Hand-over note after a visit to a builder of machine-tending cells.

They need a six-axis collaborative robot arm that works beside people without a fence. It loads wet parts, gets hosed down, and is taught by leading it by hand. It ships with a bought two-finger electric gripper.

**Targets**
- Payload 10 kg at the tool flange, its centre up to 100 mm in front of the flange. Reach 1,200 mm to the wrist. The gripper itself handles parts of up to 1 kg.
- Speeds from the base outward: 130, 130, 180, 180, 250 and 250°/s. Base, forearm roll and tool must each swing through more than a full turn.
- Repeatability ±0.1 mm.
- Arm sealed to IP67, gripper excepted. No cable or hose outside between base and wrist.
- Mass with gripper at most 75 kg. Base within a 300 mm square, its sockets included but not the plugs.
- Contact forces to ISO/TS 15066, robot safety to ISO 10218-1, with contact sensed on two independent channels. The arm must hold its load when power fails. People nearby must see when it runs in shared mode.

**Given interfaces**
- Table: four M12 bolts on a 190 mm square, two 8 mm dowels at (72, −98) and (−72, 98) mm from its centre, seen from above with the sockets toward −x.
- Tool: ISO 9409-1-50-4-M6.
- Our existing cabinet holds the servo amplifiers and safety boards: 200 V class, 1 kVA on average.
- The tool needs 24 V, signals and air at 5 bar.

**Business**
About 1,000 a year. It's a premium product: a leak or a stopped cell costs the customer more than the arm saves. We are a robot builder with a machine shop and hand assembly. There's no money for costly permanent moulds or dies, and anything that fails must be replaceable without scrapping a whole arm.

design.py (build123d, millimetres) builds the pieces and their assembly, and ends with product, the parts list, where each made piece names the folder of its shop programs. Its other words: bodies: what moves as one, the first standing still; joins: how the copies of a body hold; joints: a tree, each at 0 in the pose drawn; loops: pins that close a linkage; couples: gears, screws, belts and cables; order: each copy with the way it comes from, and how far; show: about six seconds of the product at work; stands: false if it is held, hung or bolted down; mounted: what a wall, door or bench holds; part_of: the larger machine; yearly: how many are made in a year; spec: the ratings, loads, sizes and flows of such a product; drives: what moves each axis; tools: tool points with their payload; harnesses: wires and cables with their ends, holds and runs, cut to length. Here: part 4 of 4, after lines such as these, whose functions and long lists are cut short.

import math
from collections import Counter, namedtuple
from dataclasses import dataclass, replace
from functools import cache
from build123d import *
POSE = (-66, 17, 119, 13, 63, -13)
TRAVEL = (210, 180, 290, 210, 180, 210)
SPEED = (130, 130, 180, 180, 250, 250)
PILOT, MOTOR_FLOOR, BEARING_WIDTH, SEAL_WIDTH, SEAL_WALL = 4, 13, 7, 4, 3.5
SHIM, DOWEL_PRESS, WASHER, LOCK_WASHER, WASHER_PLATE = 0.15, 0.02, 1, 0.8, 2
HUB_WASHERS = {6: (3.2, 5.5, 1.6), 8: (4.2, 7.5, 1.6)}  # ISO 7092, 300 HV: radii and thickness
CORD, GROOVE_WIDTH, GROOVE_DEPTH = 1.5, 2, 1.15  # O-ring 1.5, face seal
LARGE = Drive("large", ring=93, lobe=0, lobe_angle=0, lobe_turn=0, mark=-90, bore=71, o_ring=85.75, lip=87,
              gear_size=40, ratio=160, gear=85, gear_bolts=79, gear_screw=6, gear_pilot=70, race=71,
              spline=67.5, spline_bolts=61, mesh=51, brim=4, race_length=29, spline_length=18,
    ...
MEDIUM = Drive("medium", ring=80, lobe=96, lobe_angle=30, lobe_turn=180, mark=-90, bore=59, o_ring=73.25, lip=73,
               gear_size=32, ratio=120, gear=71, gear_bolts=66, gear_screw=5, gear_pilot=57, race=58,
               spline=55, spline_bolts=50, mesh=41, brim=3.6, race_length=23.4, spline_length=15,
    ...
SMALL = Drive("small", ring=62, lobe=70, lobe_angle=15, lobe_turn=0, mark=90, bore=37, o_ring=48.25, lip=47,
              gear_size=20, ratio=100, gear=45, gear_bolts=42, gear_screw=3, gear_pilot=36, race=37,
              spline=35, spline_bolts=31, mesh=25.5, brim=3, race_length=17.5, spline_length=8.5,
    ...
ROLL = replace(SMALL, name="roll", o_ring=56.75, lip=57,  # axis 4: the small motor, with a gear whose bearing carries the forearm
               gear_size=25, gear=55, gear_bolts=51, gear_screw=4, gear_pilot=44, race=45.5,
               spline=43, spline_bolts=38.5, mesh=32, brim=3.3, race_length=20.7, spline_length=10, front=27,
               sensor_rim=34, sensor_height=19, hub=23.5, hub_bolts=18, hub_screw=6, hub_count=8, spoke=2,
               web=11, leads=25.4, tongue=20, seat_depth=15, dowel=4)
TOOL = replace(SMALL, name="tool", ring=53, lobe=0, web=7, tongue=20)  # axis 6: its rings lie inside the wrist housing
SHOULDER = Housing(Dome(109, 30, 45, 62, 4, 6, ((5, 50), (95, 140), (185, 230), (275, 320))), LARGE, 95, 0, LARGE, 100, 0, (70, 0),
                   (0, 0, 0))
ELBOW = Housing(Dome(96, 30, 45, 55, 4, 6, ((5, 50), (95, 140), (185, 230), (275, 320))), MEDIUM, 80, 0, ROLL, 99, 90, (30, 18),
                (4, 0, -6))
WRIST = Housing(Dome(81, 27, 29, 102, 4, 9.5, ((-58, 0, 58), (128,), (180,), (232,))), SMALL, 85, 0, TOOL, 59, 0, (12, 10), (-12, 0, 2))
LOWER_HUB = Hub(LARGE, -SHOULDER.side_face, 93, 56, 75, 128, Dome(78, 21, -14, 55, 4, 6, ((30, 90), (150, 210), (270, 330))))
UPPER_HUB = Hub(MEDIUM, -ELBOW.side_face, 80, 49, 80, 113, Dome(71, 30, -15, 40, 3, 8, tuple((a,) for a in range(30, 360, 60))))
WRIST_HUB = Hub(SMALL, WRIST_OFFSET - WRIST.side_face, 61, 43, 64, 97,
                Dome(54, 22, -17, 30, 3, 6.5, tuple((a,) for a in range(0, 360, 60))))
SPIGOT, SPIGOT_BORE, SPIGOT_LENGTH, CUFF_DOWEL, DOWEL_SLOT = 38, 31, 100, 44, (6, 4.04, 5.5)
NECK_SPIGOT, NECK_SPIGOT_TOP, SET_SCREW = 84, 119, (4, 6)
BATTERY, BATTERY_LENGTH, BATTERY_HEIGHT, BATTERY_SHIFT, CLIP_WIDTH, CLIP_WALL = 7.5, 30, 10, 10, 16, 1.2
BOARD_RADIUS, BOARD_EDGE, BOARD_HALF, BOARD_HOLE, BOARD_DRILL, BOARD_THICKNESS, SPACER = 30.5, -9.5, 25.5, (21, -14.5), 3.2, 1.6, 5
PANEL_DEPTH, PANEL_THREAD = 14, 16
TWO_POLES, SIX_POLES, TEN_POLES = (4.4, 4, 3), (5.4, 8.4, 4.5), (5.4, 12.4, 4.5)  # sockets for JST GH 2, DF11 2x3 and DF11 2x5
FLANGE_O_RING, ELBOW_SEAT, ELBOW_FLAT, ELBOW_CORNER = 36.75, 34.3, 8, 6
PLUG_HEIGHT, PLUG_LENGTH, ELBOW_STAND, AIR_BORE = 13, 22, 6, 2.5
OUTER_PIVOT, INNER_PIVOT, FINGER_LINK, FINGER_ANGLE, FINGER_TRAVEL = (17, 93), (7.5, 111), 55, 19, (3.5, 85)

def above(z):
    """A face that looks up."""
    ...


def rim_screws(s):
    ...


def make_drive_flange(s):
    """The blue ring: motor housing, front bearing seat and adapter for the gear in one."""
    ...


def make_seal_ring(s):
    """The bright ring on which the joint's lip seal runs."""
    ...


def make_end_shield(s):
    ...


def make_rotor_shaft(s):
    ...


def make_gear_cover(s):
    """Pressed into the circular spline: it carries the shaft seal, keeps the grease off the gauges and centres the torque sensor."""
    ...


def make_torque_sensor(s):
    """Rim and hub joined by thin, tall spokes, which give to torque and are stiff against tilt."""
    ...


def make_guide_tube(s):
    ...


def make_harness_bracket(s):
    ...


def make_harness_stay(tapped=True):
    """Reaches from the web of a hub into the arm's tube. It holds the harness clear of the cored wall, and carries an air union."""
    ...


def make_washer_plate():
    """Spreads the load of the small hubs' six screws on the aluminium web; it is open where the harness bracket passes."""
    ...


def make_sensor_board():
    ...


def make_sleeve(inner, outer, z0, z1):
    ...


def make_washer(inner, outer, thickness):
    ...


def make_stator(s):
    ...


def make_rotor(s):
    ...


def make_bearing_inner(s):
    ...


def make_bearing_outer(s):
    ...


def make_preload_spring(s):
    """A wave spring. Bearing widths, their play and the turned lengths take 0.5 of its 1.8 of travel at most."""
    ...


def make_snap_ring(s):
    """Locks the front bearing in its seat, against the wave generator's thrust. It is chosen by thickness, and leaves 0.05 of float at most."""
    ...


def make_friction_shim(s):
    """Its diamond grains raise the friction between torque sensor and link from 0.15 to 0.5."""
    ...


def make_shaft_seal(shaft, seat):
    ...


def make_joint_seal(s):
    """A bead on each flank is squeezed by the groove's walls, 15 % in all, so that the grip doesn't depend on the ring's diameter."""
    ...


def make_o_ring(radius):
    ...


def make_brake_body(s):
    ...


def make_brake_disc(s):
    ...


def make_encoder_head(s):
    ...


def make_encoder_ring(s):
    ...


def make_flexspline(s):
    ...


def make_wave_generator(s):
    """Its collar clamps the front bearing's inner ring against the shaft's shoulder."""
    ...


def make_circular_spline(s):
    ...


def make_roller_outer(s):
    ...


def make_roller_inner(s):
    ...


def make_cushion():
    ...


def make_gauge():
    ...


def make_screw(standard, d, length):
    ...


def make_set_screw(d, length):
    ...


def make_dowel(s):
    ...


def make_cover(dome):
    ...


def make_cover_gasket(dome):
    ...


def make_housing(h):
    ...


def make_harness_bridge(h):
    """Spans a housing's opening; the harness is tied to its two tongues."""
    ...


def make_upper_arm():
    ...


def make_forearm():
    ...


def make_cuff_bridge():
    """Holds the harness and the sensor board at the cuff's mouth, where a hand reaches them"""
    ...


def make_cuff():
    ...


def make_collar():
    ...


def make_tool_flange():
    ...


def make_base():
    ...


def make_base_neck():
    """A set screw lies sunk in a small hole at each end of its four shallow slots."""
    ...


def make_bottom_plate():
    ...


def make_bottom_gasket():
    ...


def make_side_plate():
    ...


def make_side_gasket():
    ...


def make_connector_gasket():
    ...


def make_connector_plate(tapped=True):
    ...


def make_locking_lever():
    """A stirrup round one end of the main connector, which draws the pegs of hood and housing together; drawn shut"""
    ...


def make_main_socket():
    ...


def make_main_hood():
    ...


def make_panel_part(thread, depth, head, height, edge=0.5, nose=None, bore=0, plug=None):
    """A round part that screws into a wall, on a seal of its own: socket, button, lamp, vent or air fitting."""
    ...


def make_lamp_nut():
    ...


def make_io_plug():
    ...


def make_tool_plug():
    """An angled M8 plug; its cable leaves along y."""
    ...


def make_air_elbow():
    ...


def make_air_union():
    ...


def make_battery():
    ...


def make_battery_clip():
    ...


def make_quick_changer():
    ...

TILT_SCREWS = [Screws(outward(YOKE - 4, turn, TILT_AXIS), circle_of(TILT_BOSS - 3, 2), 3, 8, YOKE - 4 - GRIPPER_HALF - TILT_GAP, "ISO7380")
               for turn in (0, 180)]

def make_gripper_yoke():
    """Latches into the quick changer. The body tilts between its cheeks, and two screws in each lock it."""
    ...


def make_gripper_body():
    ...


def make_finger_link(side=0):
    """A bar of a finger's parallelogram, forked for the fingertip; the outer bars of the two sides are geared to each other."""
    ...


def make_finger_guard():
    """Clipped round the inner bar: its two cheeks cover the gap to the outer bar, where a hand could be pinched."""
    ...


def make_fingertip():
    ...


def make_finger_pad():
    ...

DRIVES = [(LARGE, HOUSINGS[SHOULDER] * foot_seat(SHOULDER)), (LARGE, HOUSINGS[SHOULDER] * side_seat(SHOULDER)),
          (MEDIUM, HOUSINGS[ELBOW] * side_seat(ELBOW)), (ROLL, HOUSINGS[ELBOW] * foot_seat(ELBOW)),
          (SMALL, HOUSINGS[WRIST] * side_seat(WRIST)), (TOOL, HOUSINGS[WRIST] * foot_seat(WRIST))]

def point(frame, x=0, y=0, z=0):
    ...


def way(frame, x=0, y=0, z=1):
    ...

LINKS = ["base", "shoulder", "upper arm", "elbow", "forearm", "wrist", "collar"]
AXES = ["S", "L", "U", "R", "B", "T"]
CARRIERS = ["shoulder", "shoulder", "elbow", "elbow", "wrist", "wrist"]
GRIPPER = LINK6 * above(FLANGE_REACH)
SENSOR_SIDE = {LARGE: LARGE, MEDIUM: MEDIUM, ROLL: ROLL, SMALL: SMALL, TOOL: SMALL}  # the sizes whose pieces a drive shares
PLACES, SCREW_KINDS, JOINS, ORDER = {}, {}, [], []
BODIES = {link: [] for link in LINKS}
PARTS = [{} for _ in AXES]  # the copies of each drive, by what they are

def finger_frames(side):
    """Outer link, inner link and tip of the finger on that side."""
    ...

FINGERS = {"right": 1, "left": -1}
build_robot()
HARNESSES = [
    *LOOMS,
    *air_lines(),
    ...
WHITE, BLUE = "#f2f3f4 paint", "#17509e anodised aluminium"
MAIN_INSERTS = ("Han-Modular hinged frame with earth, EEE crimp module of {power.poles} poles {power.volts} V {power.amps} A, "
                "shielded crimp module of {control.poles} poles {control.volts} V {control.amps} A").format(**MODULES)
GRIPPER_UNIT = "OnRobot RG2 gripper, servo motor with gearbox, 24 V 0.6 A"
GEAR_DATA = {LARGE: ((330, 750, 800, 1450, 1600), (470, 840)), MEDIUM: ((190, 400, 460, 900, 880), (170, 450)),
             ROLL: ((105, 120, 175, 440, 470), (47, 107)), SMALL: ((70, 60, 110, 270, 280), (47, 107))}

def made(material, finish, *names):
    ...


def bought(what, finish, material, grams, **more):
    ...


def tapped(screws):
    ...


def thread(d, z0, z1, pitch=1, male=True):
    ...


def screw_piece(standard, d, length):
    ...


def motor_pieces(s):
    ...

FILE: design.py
def gear_pieces(s):
    size, gear = s.name.capitalize(), GEAR_DATA[s][0]
    # The gear is ordered with a bored wave generator and two keeper holes; its own O-rings and bearing seal are left out
    reducer = f"strain wave reducer SHG-{s.gear_size}-{s.ratio}-2SO with crossed roller bearing"
    pieces = {
        **{what: bought(reducer, "steel", "steel", grams)
           for what, grams in zip(("flexspline", "wave generator", "circular spline", "roller bearing outer"), gear)},
        "roller bearing inner": bought(reducer, "steel", "steel", gear[-1], threads=tapped(rim_screws(s))),
        "friction shim": bought(f"nickel-diamond friction shim {2 * s.hub - 1:g}x{SHIM}", "nickel", "steel", s.hub ** 2 / 400),
        "joint seal": bought(f"FKM axial lip seal {2 * s.lip}x{2 * (s.lip + SEAL_WALL):g}, beaded for a face groove", "black rubber",
                             "rubber FKM", s.lip / 6),
        "O-ring": {"bought": f"ORING {2 * s.o_ring - CORD:g}x{CORD}"}}
    return {**made("aluminium 6061-T6", BLUE, f"{size} drive flange"),
            **made("stainless steel 304", "polished stainless steel", f"{size} seal ring"),
            **made("aluminium 6061-T6", "aluminium", f"{size} gear cover"),
            **made("alloy steel 42CrMo4", "steel", f"{size} rotor shaft", f"{size} torque sensor"),
            **made("acetal (POM)", "white plastic", f"{size} guide tube"),
            **{f"{size} {what}": piece for what, piece in pieces.items()}}


COVERS = {"Shoulder": SHOULDER.dome, "Elbow": ELBOW.dome, "Wrist": WRIST.dome, "Lower hub": LOWER_HUB.dome, "Upper hub": UPPER_HUB.dome,
          "Forearm": WRIST_HUB.dome}
PIECES = {
    **made("aluminium A356", WHITE, "Base", "Shoulder housing", "Upper arm", "Elbow housing", "Forearm", "Wrist housing",
           *(f"{name} cover" for name in COVERS)),
    **made("aluminium 6061-T6", WHITE, "Base neck", "Cuff", "Collar"),
    **made("aluminium 6061-T6", BLUE, "Tool drive flange"),
    **made("stainless steel 304", "polished stainless steel", "Tool seal ring"),
    **made("stainless steel 304", "stainless steel", "Tool flange", "Connector plate", "Side plate", "Bottom plate"),
    **made("structural steel S355", "zinc steel", "Shoulder bridge", "Elbow bridge", "Wrist bridge", "Cuff bridge",
           "Tool harness bracket", "Harness stay", "Washer plate"),
    **made("foam", "light grey rubber", *(f"{name} gasket" for name in (*COVERS, "Connector", "Side", "Bottom"))),
    **made("FR4", "green", "Sensor board"),
    **motor_pieces(LARGE), **motor_pieces(MEDIUM), **motor_pieces(SMALL),
    **gear_pieces(LARGE), **gear_pieces(MEDIUM), **gear_pieces(ROLL), **gear_pieces(SMALL),
    **{name: screw_piece(*kind) for name, kind in SCREW_KINDS.items()},
    "Anchor bolt": {"bought": "ISO4762 M12x40", "finish": "zinc steel", "hosted": True},
    "Set screw": {"bought": "ISO4026 M{}x{}".format(*SET_SCREW), "finish": "stainless steel"},
    "Washer M12": {"bought": "ISO7089 M12"},
    **{f"Washer M{d}": bought(f"washer, small series, {2 * inner:g}x{2 * outer:g}x{thickness}, 300 HV", "zinc steel", "steel", d * d / 45)
       for d, (inner, outer, thickness) in HUB_WASHERS.items()},
    "Serrated washer M4": bought("serrated lock washer DIN 6798 A 4.3", "zinc steel", "spring steel", 0.1),
    "Cuff O-ring": {"bought": f"ORING {2 * (SPIGOT - CORD):g}x{CORD}"},
    "Bonded seal M4": bought("bonded seal washer 4.5x7x1", "stainless steel", "stainless steel", 0.2),
    "Bonded seal M6": bought("bonded seal washer 6.7x11x1", "stainless steel", "stainless steel", 0.4),
    "Flange O-ring": {"bought": f"ORING {2 * FLANGE_O_RING - CORD:g}x{CORD}"},
    "Spacer": bought(f"brass spacer 3.2x6x{SPACER}", "nickel", "brass", 0.8),
    "Strain gauge": bought("foil strain gauge, half bridge for an S-bent beam, 2 x 1000 ohm, sealed under a foil screen, with anchored leads",
                           "#c98a2b plastic", "polyimide", 0.1),
    "Battery": bought("encoder backup battery pack, ER14250 3.6 V 1.2 Ah, fused and sleeved", "#5b3f96 plastic", "PVC", 12),
    "Battery clip": bought(f"self-adhesive clip for {2 * BATTERY:g} mm", "white plastic", "PA6", 2),
    "Tongue pad": bought("self-adhesive rubber pad 8x10x1.5", "black rubber", "rubber NBR", 0.1),
    "Main socket": bought(f"heavy-duty connector 10 B, bulkhead housing with gasket, male: {MAIN_INSERTS}", "#6f7880 paint", "aluminium", 240),
    "Main plug": bought(f"heavy-duty connector 10 B, hood with gland, female: {MAIN_INSERTS}", "#6f7880 paint", "aluminium", 300),
    "Locking lever": bought("locking clip for heavy-duty connectors of size B", "#454b52 plastic", "PA6-GF30", 9),
    "Signal socket": bought("M12 panel socket, 8 poles, IP67", "nickel", "brass", 18, threads=[thread(PANEL_THREAD, 0, -8), thread(12, 4, 13)]),
    "Sensor socket": bought("M12 panel socket, 4 poles, IP67", "nickel", "brass", 18, threads=[thread(PANEL_THREAD, 0, -8), thread(12, 4, 13)]),
    "Signal plug": bought("M12 plug, 8 poles", "#1e8fe0 plastic", "TPU", 20, threads=[thread(12, 0, 9, male=False)]),
    "Sensor plug": bought("M12 plug, 4 poles, screened", "nickel", "brass", 35, threads=[thread(12, 0, 9, male=False)]),
    "Air inlet": bought("bulkhead push-in fitting with O-ring, 4 mm outside and 3 mm inside", "nickel", "brass", 12,
                        threads=[thread(10, 0, -10)]),
    "Lamp": bought("LED dome lamp, green, 24 V 0.5 W, IP67", "#10d890 plastic", "PC", 15, threads=[thread(16, 0, -PANEL_DEPTH)]),
    "Lamp nut": bought("lock nut M16x1", "nickel", "brass", 3, threads=[thread(16, 0, 3, male=False)]),
    "Push button": bought("push button M12, 24 V 0.1 A, IP67", "#e4e7e9 plastic", "PBT-GF30", 6, threads=[thread(12, 0, -PANEL_DEPTH)]),
    "Tool socket": bought("M8 panel socket, 8 poles, IP67", "stainless steel", "stainless steel", 12,
                          threads=[thread(PANEL_THREAD, 0, -PANEL_DEPTH), thread(8, 2, 8)]),
    "Tool plug": bought("M8 angled plug, 8 poles", "#4f8fd0 plastic", "TPU", 6, threads=[thread(8, 0, 6, male=False)]),
    "Air outlet": bought("push-in fitting M5, 4 mm", "dark grey plastic", "brass", 6, threads=[thread(5, 0, -5, 0.8)]),
    "Air elbow": bought("push-in elbow M5, 3 mm", "grey plastic", "PBT-GF30", 4, threads=[thread(5, 0, -4, 0.8)]),
    "Air union": bought("push-in straight union with mounting lug, 3 mm", "grey plastic", "PBT-GF30", 3),
    "Vent": bought("membrane vent plug M6, IP67", "dark grey plastic", "PA6", 2, threads=[thread(6, 0, -7)]),
    "Quick changer": bought("OnRobot Quick Changer, robot side, with 8-pole spring contact connector", "#0c2444 anodised aluminium",
                            "aluminium", 130),
    "Gripper yoke": bought(GRIPPER_UNIT, "#a9abad anodised aluminium", "aluminium", 125),
    "Gripper body": bought(GRIPPER_UNIT, "#9b9da0 anodised aluminium", "aluminium", 600, threads=sum(map(tapped, TILT_SCREWS), [])),
    **{f"Gripper {name} link": bought(GRIPPER_UNIT, "aluminium", "aluminium", 11) for name in FINGERS},
    "Gripper inner link": bought(GRIPPER_UNIT, "aluminium", "aluminium", 7),
    "Gripper guard": bought(GRIPPER_UNIT, "black plastic", "PA6", 3),
    "Gripper fingertip": bought(GRIPPER_UNIT, "aluminium", "aluminium", 4),
    "Gripper pad": bought(GRIPPER_UNIT, "black rubber", "rubber EPDM", 3),
}


def copies(name, piece):
    return [frame * piece for frame in PLACES[name]]


def screws_named(name):
    return copies(name, make_screw(*SCREW_KINDS[name]))


# Joints and drives. Each range is the axis's own; the controller narrows it where the arm would meet itself, its base or the table

def hinge(name, on, moves, frame, axis=(0, 0, 1), **more):
    return {"name": name, "type": "hinge", "on": on, "moves": moves, "at": point(frame), "axis": way(frame, *axis), **more}


JOINTS, COUPLES, LOOPS, MOTORS = [], [], [], []
for k, (axis, (size, seat), part) in enumerate(zip(AXES, DRIVES, PARTS)):
    sense = 1 if axis in "RT" else -1
    rated, peak = GEAR_DATA[SENSOR_SIDE[size]][-1]
    JOINTS += [hinge(axis, LINKS[k], LINKS[k + 1], seat * above(size.race_top - size.race_length / 2), (0, 0, sense),
                     range=[-TRAVEL[k] - POSE[k], TRAVEL[k] - POSE[k]]),
               hinge(f"{axis} rotor", CARRIERS[k], f"{axis} rotor", seat, (0, 0, sense))]
    COUPLES.append({"follows": f"{axis} rotor", "drive": axis, "ratio": (size.ratio + 1) * (1 if CARRIERS[k] == LINKS[k] else -1),
                    "between": [part["wave generator"], part["circular spline" if CARRIERS[k] == LINKS[k] else "flexspline"]],
                    "unit": True})
    MOTORS.append({"joint": axis, "by": [part["stator"], part["rotor"]], "rated": rated, "peak": peak, "speed": SPEED[k], "brake": True})
for name, side in FINGERS.items():
    outer, inner, tip = finger_frames(side)
    swing = {"range": [angle - FINGER_ANGLE for angle in FINGER_TRAVEL]} if side > 0 else {}
    JOINTS += [hinge(f"{name} finger", "collar", f"{name} outer link", outer, (0, 1, 0), **swing),
               hinge(f"{name} guide", "collar", f"{name} inner link", inner, (0, 1, 0)),
               hinge(f"{name} knuckle", f"{name} outer link", f"{name} fingertip", tip, (0, 1, 0))]
    LOOPS.append({"between": [f"{name} fingertip", f"{name} inner link"], "at": point(inner, z=FINGER_LINK), "axis": way(inner, 0, 1, 0)})
COUPLES.append({"follows": "left finger", "drive": "right finger", "ratio": 1, "between": ["Gripper left link-1", "Gripper right link-1"]})
# The gripper's motor and self-locking gear lie in its body and aren't drawn
MOTORS.append({"joint": "right finger", "by": ["Gripper body-1", "Gripper right link-1"], "rated": 4, "peak": 4.4, "speed": 70,
               "brake": True})

ANCHORS = [f"Anchor bolt-{k}" for k in (1, 2, 3, 4)]

if __name__ == "__main__":
    assembly = Compound(children=[
        *copies("Base", make_base()),  # Base
        *copies("Base neck", make_base_neck()),  # Base neck
        *copies("Large joint seal", make_joint_seal(LARGE)),  # Large joint seal
        *copies("Shoulder housing", make_housing(SHOULDER)),  # Shoulder housing
        *copies("Large drive flange", make_drive_flange(LARGE)),  # Large drive flange
        *copies("Large motor seal", make_shaft_seal(LARGE.shoulder, LARGE.shoulder + SEAL_WALL)),  # Large motor seal
        *copies("Large stator", make_stator(LARGE)),  # Large stator
        *copies("Large rotor shaft", make_rotor_shaft(LARGE)),  # Large rotor shaft
        *copies("Large rotor", make_rotor(LARGE)),  # Large rotor
        *copies("Large bearing inner", make_bearing_inner(LARGE)),  # Large bearing inner
        *copies("Large bearing outer", make_bearing_outer(LARGE)),  # Large bearing outer
        *copies("Large preload spring", make_preload_spring(LARGE)),  # Large preload spring
        *copies("Large end shield", make_end_shield(LARGE)),  # Large end shield
        *copies("Large brake", make_brake_body(LARGE)),  # Large brake
        *copies("Large brake disc", make_brake_disc(LARGE)),  # Large brake disc
        *copies("Large encoder", make_encoder_head(LARGE)),  # Large encoder
        *copies("Large encoder ring", make_encoder_ring(LARGE)),  # Large encoder ring
        *copies("Large O-ring", make_o_ring(LARGE.o_ring)),  # Large O-ring

        *copies("Large dowel", make_dowel(LARGE)),  # Large dowel
        *copies("Large seal ring", make_seal_ring(LARGE)),  # Large seal ring
        *copies("Large flexspline", make_flexspline(LARGE)),  # Large flexspline
        *copies("Large wave generator", make_wave_generator(LARGE)),  # Large wave generator
        *copies("Large circular spline", make_circular_spline(LARGE)),  # Large circular spline
        *copies("Large roller bearing outer", make_roller_outer(LARGE)),  # Large roller bearing outer
        *copies("Large roller bearing inner", make_roller_inner(LARGE)),  # Large roller bearing inner
        *copies("Large snap ring", make_snap_ring(LARGE)),  # Large snap ring
        *copies("Large gear cover", make_gear_cover(LARGE)),  # Large gear cover
        *copies("Large torque sensor", make_torque_sensor(LARGE)),  # Large torque sensor
        *copies("Large gear seal", make_shaft_seal(LARGE.track, LARGE.gear_seal)),  # Large gear seal
        *copies("Large guide tube", make_guide_tube(LARGE)),  # Large guide tube
        *copies("Strain gauge", make_gauge()),  # Strain gauge
        *copies("Large friction shim", make_friction_shim(LARGE)),  # Large friction shim
        *copies("Shoulder bridge", make_harness_bridge(SHOULDER)),  # Shoulder bridge
        *copies("Tongue pad", make_cushion()),  # Tongue pad
        *copies("Large harness bracket", make_harness_bracket(LARGE)),  # Large harness bracket
        *copies("Spacer", make_sleeve(1.6, 3, 0, SPACER)),  # Spacer
        *copies("Sensor board", make_sensor_board()),  # Sensor board
        *copies("Upper arm", make_upper_arm()),  # Upper arm
        *copies("Medium joint seal", make_joint_seal(MEDIUM)),  # Medium joint seal
        *copies("Elbow housing", make_housing(ELBOW)),  # Elbow housing
        *copies("Medium drive flange", make_drive_flange(MEDIUM)),  # Medium drive flange
        *copies("Medium motor seal", make_shaft_seal(MEDIUM.shoulder, MEDIUM.shoulder + SEAL_WALL)),  # Medium motor seal
        *copies("Medium stator", make_stator(MEDIUM)),  # Medium stator
        *copies("Medium rotor shaft", make_rotor_shaft(MEDIUM)),  # Medium rotor shaft
        *copies("Medium rotor", make_rotor(MEDIUM)),  # Medium rotor
        *copies("Medium bearing inner", make_bearing_inner(MEDIUM)),  # Medium bearing inner
        *copies("Medium bearing outer", make_bearing_outer(MEDIUM)),  # Medium bearing outer
        *copies("Medium preload spring", make_preload_spring(MEDIUM)),  # Medium preload spring
        *copies("Medium end shield", make_end_shield(MEDIUM)),  # Medium end shield
        *copies("Medium brake", make_brake_body(MEDIUM)),  # Medium brake
        *copies("Medium brake disc", make_brake_disc(MEDIUM)),  # Medium brake disc
        *copies("Medium encoder", make_encoder_head(MEDIUM)),  # Medium encoder
        *copies("Medium encoder ring", make_encoder_ring(MEDIUM)),  # Medium encoder ring
        *copies("Medium O-ring", make_o_ring(MEDIUM.o_ring)),  # Medium O-ring
        *copies("Medium dowel", make_dowel(MEDIUM)),  # Medium dowel
        *copies("Medium seal ring", make_seal_ring(MEDIUM)),  # Medium seal ring
        *copies("Medium flexspline", make_flexspline(MEDIUM)),  # Medium flexspline
        *copies("Medium wave generator", make_wave_generator(MEDIUM)),  # Medium wave generator
        *copies("Medium circular spline", make_circular_spline(MEDIUM)),  # Medium circular spline
        *copies("Medium roller bearing outer", make_roller_outer(MEDIUM)),  # Medium roller bearing outer
        *copies("Medium roller bearing inner", make_roller_inner(MEDIUM)),  # Medium roller bearing inner
        *copies("Medium snap ring", make_snap_ring(MEDIUM)),  # Medium snap ring
        *copies("Medium gear cover", make_gear_cover(MEDIUM)),  # Medium gear cover
        *copies("Medium torque sensor", make_torque_sensor(MEDIUM)),  # Medium torque sensor
        *copies("Medium gear seal", make_shaft_seal(MEDIUM.track, MEDIUM.gear_seal)),  # Medium gear seal
        *copies("Medium guide tube", make_guide_tube(MEDIUM)),  # Medium guide tube
        *copies("Medium friction shim", make_friction_shim(MEDIUM)),  # Medium friction shim
        *copies("Small drive flange", make_drive_flange(SMALL)),  # Small drive flange
        *copies("Small motor seal", make_shaft_seal(SMALL.shoulder, SMALL.shoulder + SEAL_WALL)),  # Small motor seal
        *copies("Small stator", make_stator(SMALL)),  # Small stator
        *copies("Small rotor shaft", make_rotor_shaft(SMALL)),  # Small rotor shaft
        *copies("Small rotor", make_rotor(SMALL)),  # Small rotor
        *copies("Small bearing inner", make_bearing_inner(SMALL)),  # Small bearing inner
        *copies("Small bearing outer", make_bearing_outer(SMALL)),  # Small bearing outer
        *copies("Small preload spring", make_preload_spring(SMALL)),  # Small preload spring
        *copies("Small end shield", make_end_shield(SMALL)),  # Small end shield
        *copies("Small brake", make_brake_body(SMALL)),  # Small brake
        *copies("Small brake disc", make_brake_disc(SMALL)),  # Small brake disc
        *copies("Small encoder", make_encoder_head(SMALL)),  # Small encoder
        *copies("Small encoder ring", make_encoder_ring(SMALL)),  # Small encoder ring
        *copies("Small O-ring", make_o_ring(SMALL.o_ring)),  # Small O-ring
        *copies("Small dowel", make_dowel(SMALL)),  # Small dowel
        *copies("Small seal ring", make_seal_ring(SMALL)),  # Small seal ring
        *copies("Small flexspline", make_flexspline(SMALL)),  # Small flexspline
        *copies("Small wave generator", make_wave_generator(SMALL)),  # Small wave generator
        *copies("Small circular spline", make_circular_spline(SMALL)),  # Small circular spline
        *copies("Small roller bearing outer", make_roller_outer(SMALL)),  # Small roller bearing outer
        *copies("Small roller bearing inner", make_roller_inner(SMALL)),  # Small roller bearing inner
        *copies("Small snap ring", make_snap_ring(SMALL)),  # Small snap ring
        *copies("Small gear cover", make_gear_cover(SMALL)),  # Small gear cover
        *copies("Small torque sensor", make_torque_sensor(SMALL)),  # Small torque sensor
        *copies("Small gear seal", make_shaft_seal(SMALL.track, SMALL.gear_seal)),  # Small gear seal
        *copies("Small guide tube", make_guide_tube(SMALL)),  # Small guide tube
        *copies("Small friction shim", make_friction_shim(SMALL)),  # Small friction shim
        *copies("Roll drive flange", make_drive_flange(ROLL)),  # Roll drive flange
        *copies("Roll rotor shaft", make_rotor_shaft(ROLL)),  # Roll rotor shaft
        *copies("Roll O-ring", make_o_ring(ROLL.o_ring)),  # Roll O-ring
        *copies("Roll seal ring", make_seal_ring(ROLL)),  # Roll seal ring
        *copies("Roll flexspline", make_flexspline(ROLL)),  # Roll flexspline
        *copies("Roll wave generator", make_wave_generator(ROLL)),  # Roll wave generator
        *copies("Roll circular spline", make_circular_spline(ROLL)),  # Roll circular spline
        *copies("Roll roller bearing outer", make_roller_outer(ROLL)),  # Roll roller bearing outer
        *copies("Roll roller bearing inner", make_roller_inner(ROLL)),  # Roll roller bearing inner
        *copies("Roll gear cover", make_gear_cover(ROLL)),  # Roll gear cover
        *copies("Roll torque sensor", make_torque_sensor(ROLL)),  # Roll torque sensor
        *copies("Roll guide tube", make_guide_tube(ROLL)),  # Roll guide tube
        *copies("Roll friction shim", make_friction_shim(ROLL)),  # Roll friction shim
        *copies("Roll joint seal", make_joint_seal(ROLL)),  # Roll joint seal
        *copies("Elbow bridge", make_harness_bridge(ELBOW)),  # Elbow bridge
        *copies("Medium harness bracket", make_harness_bracket(MEDIUM)),  # Medium harness bracket
        *copies("Cuff", make_cuff()),  # Cuff
        *copies("Small joint seal", make_joint_seal(SMALL)),  # Small joint seal
        *copies("Small harness bracket", make_harness_bracket(SMALL)),  # Small harness bracket
        *copies("Cuff O-ring", make_o_ring(SPIGOT - GROOVE_DEPTH / 2)),  # Cuff O-ring
        *copies("Cuff bridge", make_cuff_bridge()),  # Cuff bridge
        *copies("Forearm", make_forearm()),  # Forearm
        *copies("Bonded seal M6", make_washer(3.35, 5.5, WASHER)),  # Bonded seal M6
        *copies("Harness stay", make_harness_stay()),  # Harness stay
        *copies("Air union", make_air_union()),  # Air union
        *copies("Washer plate", make_washer_plate()),  # Washer plate
        *copies("Tool harness bracket", make_harness_bracket(TOOL)),  # Tool harness bracket
        *copies("Wrist housing", make_housing(WRIST)),  # Wrist housing
        *copies("Tool drive flange", make_drive_flange(TOOL)),  # Tool drive flange
        *copies("Tool seal ring", make_seal_ring(TOOL)),  # Tool seal ring
        *copies("Wrist bridge", make_harness_bridge(WRIST)),  # Wrist bridge
        *copies("Collar", make_collar()),  # Collar
        *copies("Air elbow", make_air_elbow()),  # Air elbow
        *copies("Tool socket", make_panel_part(PANEL_THREAD, PANEL_DEPTH, 22, 2, nose=(4, 8), plug=TEN_POLES)),  # Tool socket
        *copies("Air outlet", make_panel_part(5, 5, 12, 5, nose=(5, 24), bore=AIR_BORE)),  # Air outlet
        *copies("Vent", make_panel_part(6, 7, 13, 9, edge=-2)),  # Vent
        *copies("Push button", make_panel_part(12, PANEL_DEPTH, 14, 2, edge=-1, plug=TWO_POLES)),  # Push button
        *copies("Connector gasket", make_connector_gasket()),  # Connector gasket
        *copies("Connector plate", make_connector_plate()),  # Connector plate
        *copies("Main socket", make_main_socket()),  # Main socket
        *copies("Bonded seal M4", make_sleeve(2.25, 3.5, 0, WASHER)),  # Bonded seal M4
        *copies("Signal socket", make_panel_part(PANEL_THREAD, 8, 19, 4, nose=(6, 13), plug=TEN_POLES)),  # Signal socket
        *copies("Sensor socket", make_panel_part(PANEL_THREAD, 8, 19, 4, nose=(6, 13), plug=SIX_POLES)),  # Sensor socket
        *copies("Air inlet", make_panel_part(10, 10, 15, 5, nose=(5, 17), bore=AIR_BORE)),  # Air inlet
        *copies("Flange O-ring", make_o_ring(FLANGE_O_RING)),  # Flange O-ring
        *copies("Tool flange", make_tool_flange()),  # Tool flange
        *copies("Wrist gasket", make_cover_gasket(WRIST.dome)),  # Wrist gasket
        *copies("Wrist cover", make_cover(WRIST.dome)),  # Wrist cover
        *copies("Lamp", make_panel_part(16, PANEL_DEPTH, 30, 13, edge=-9, plug=TWO_POLES)),  # Lamp
        *copies("Lamp nut", make_lamp_nut()),  # Lamp nut
        *copies("Elbow gasket", make_cover_gasket(ELBOW.dome)),  # Elbow gasket
        *copies("Elbow cover", make_cover(ELBOW.dome)),  # Elbow cover
        *copies("Shoulder gasket", make_cover_gasket(SHOULDER.dome)),  # Shoulder gasket
        *copies("Shoulder cover", make_cover(SHOULDER.dome)),  # Shoulder cover
        *copies("Forearm gasket", make_cover_gasket(WRIST_HUB.dome)),  # Forearm gasket
        *copies("Forearm cover", make_cover(WRIST_HUB.dome)),  # Forearm cover
        *copies("Upper hub gasket", make_cover_gasket(UPPER_HUB.dome)),  # Upper hub gasket
        *copies("Upper hub cover", make_cover(UPPER_HUB.dome)),  # Upper hub cover
        *copies("Lower hub gasket", make_cover_gasket(LOWER_HUB.dome)),  # Lower hub gasket
        *copies("Lower hub cover", make_cover(LOWER_HUB.dome)),  # Lower hub cover
        *copies("Side gasket", make_side_gasket()),  # Side gasket
        *copies("Side plate", make_side_plate()),  # Side plate
        *copies("Battery clip", make_battery_clip()),  # Battery clip
        *copies("Battery", make_battery()),  # Battery
        *copies("Bottom gasket", make_bottom_gasket()),  # Bottom gasket
        *copies("Bottom plate", make_bottom_plate()),  # Bottom plate
        *copies("Washer M6", make_washer(*HUB_WASHERS[6])),  # Washer M6
        *copies("Washer M8", make_washer(*HUB_WASHERS[8])),  # Washer M8
        *copies("Serrated washer M4", make_washer(2.15, 4, LOCK_WASHER)),  # Serrated washer M4
        *copies("Washer M12", make_sleeve(6.5, 12, 0, 2.5)),  # Washer M12
        *copies("Anchor bolt", make_screw("ISO4762", 12, 40)),  # Anchor bolt
        *copies("Main plug", make_main_hood()),  # Main plug
        *copies("Locking lever", make_locking_lever()),  # Locking lever
        *copies("Signal plug", make_io_plug()),  # Signal plug
        *copies("Sensor plug", make_io_plug()),  # Sensor plug
        *copies("Quick changer", make_quick_changer()),  # Quick changer
        *copies("Gripper yoke", make_gripper_yoke()),  # Gripper yoke
        *copies("Gripper body", make_gripper_body()),  # Gripper body
        *copies("Gripper right link", make_finger_link(1)),  # Gripper right link
        *copies("Gripper inner link", make_finger_link()),  # Gripper inner link
        *copies("Gripper fingertip", make_fingertip()),  # Gripper fingertip
        *copies("Gripper guard", make_finger_guard()),  # Gripper guard
        *copies("Gripper pad", make_finger_pad()),  # Gripper pad
        *copies("Gripper left link", make_finger_link(-1)),  # Gripper left link
        *copies("Tool plug", make_tool_plug()),  # Tool plug
        *screws_named("Button screw M3x10"),  # Button screw M3x10
        *screws_named("Button screw M3x8"),  # Button screw M3x8
        *screws_named("Button screw M4x10"),  # Button screw M4x10
        *screws_named("Button screw M4x12"),  # Button screw M4x12
        *screws_named("Button screw M4x8"),  # Button screw M4x8
        *screws_named("Button screw M6x10"),  # Button screw M6x10
        *screws_named("Button screw M6x12"),  # Button screw M6x12
        *screws_named("Cap screw M2.5x20"),  # Cap screw M2.5x20
        *screws_named("Cap screw M2.5x8"),  # Cap screw M2.5x8
        *screws_named("Cap screw M3x10"),  # Cap screw M3x10
        *screws_named("Cap screw M3x12"),  # Cap screw M3x12
        *screws_named("Cap screw M3x14"),  # Cap screw M3x14
        *screws_named("Cap screw M3x25"),  # Cap screw M3x25
        *screws_named("Cap screw M3x35"),  # Cap screw M3x35
        *screws_named("Cap screw M3x45"),  # Cap screw M3x45
        *screws_named("Cap screw M3x6"),  # Cap screw M3x6
        *screws_named("Cap screw M3x8"),  # Cap screw M3x8
        *screws_named("Cap screw M4x10"),  # Cap screw M4x10
        *screws_named("Cap screw M4x12"),  # Cap screw M4x12
        *screws_named("Cap screw M4x16"),  # Cap screw M4x16
        *screws_named("Cap screw M4x25"),  # Cap screw M4x25
        *screws_named("Cap screw M4x30"),  # Cap screw M4x30
        *screws_named("Cap screw M4x35"),  # Cap screw M4x35
        *screws_named("Cap screw M4x50"),  # Cap screw M4x50
        *screws_named("Cap screw M4x8"),  # Cap screw M4x8
        *screws_named("Cap screw M5x35"),  # Cap screw M5x35
        *screws_named("Cap screw M5x40"),  # Cap screw M5x40
        *screws_named("Cap screw M5x55"),  # Cap screw M5x55
        *screws_named("Cap screw M5x8"),  # Cap screw M5x8
        *screws_named("Cap screw M6x25"),  # Cap screw M6x25
        *screws_named("Cap screw M6x40"),  # Cap screw M6x40
        *screws_named("Cap screw M6x45"),  # Cap screw M6x45
        *screws_named("Cap screw M6x60"),  # Cap screw M6x60
        *screws_named("Cap screw M8x35"),  # Cap screw M8x35
        *copies("Set screw", make_set_screw(*SET_SCREW)),  # Set screw
    ])

product = {
    "name": "Six-axis collaborative robot arm, 10 kg, IP67",
    "yearly": 1000,
    "pieces": PIECES,
    "bodies": BODIES,
    "joins": JOINS,
    "joints": JOINTS,
    "couples": COUPLES,
    "loops": LOOPS,
    "drives": MOTORS,
    "tools": [{"on": "Tool flange-1", "at": point(GRIPPER), "payload_kg": 10}],
    "harnesses": HARNESSES,
    "order": ORDER,
    "stands": False,
    "mounted": ["Base-1", *ANCHORS],
    "part_of": "robot cell table",
    "show": [{"move": {"S": 45, "L": 22, "U": -14, "R": -13, "B": -27, "right finger": 55}, "seconds": 1.2},
             {"move": {"right finger": 5}, "seconds": 0.8},
             {"move": {"S": 0, "L": -12, "U": -45, "R": 45, "B": 20, "T": 110}, "seconds": 1.2},
             {"move": {"S": -70, "L": 25, "U": -22, "R": -13, "B": -22, "T": -110}, "seconds": 1.4},
             {"move": {"right finger": 55}, "seconds": 0.8},
             {"move": {"S": 0, "L": 0, "U": 0, "R": 0, "B": 0, "T": 0, "right finger": 0}, "seconds": 1.2}],
    "spec": {"grams": 59000, "ip": 67, "volts": 200, "watts": 1000, "mates": [["Tool flange-1", "PCD 50"]],
             "flows": [{"of": "air", "bar": 5, "in": point(PLACES["Air inlet"][0], z=15), "out": point(PLACES["Air outlet"][0], z=22),
                        "bore": 2}]},
}
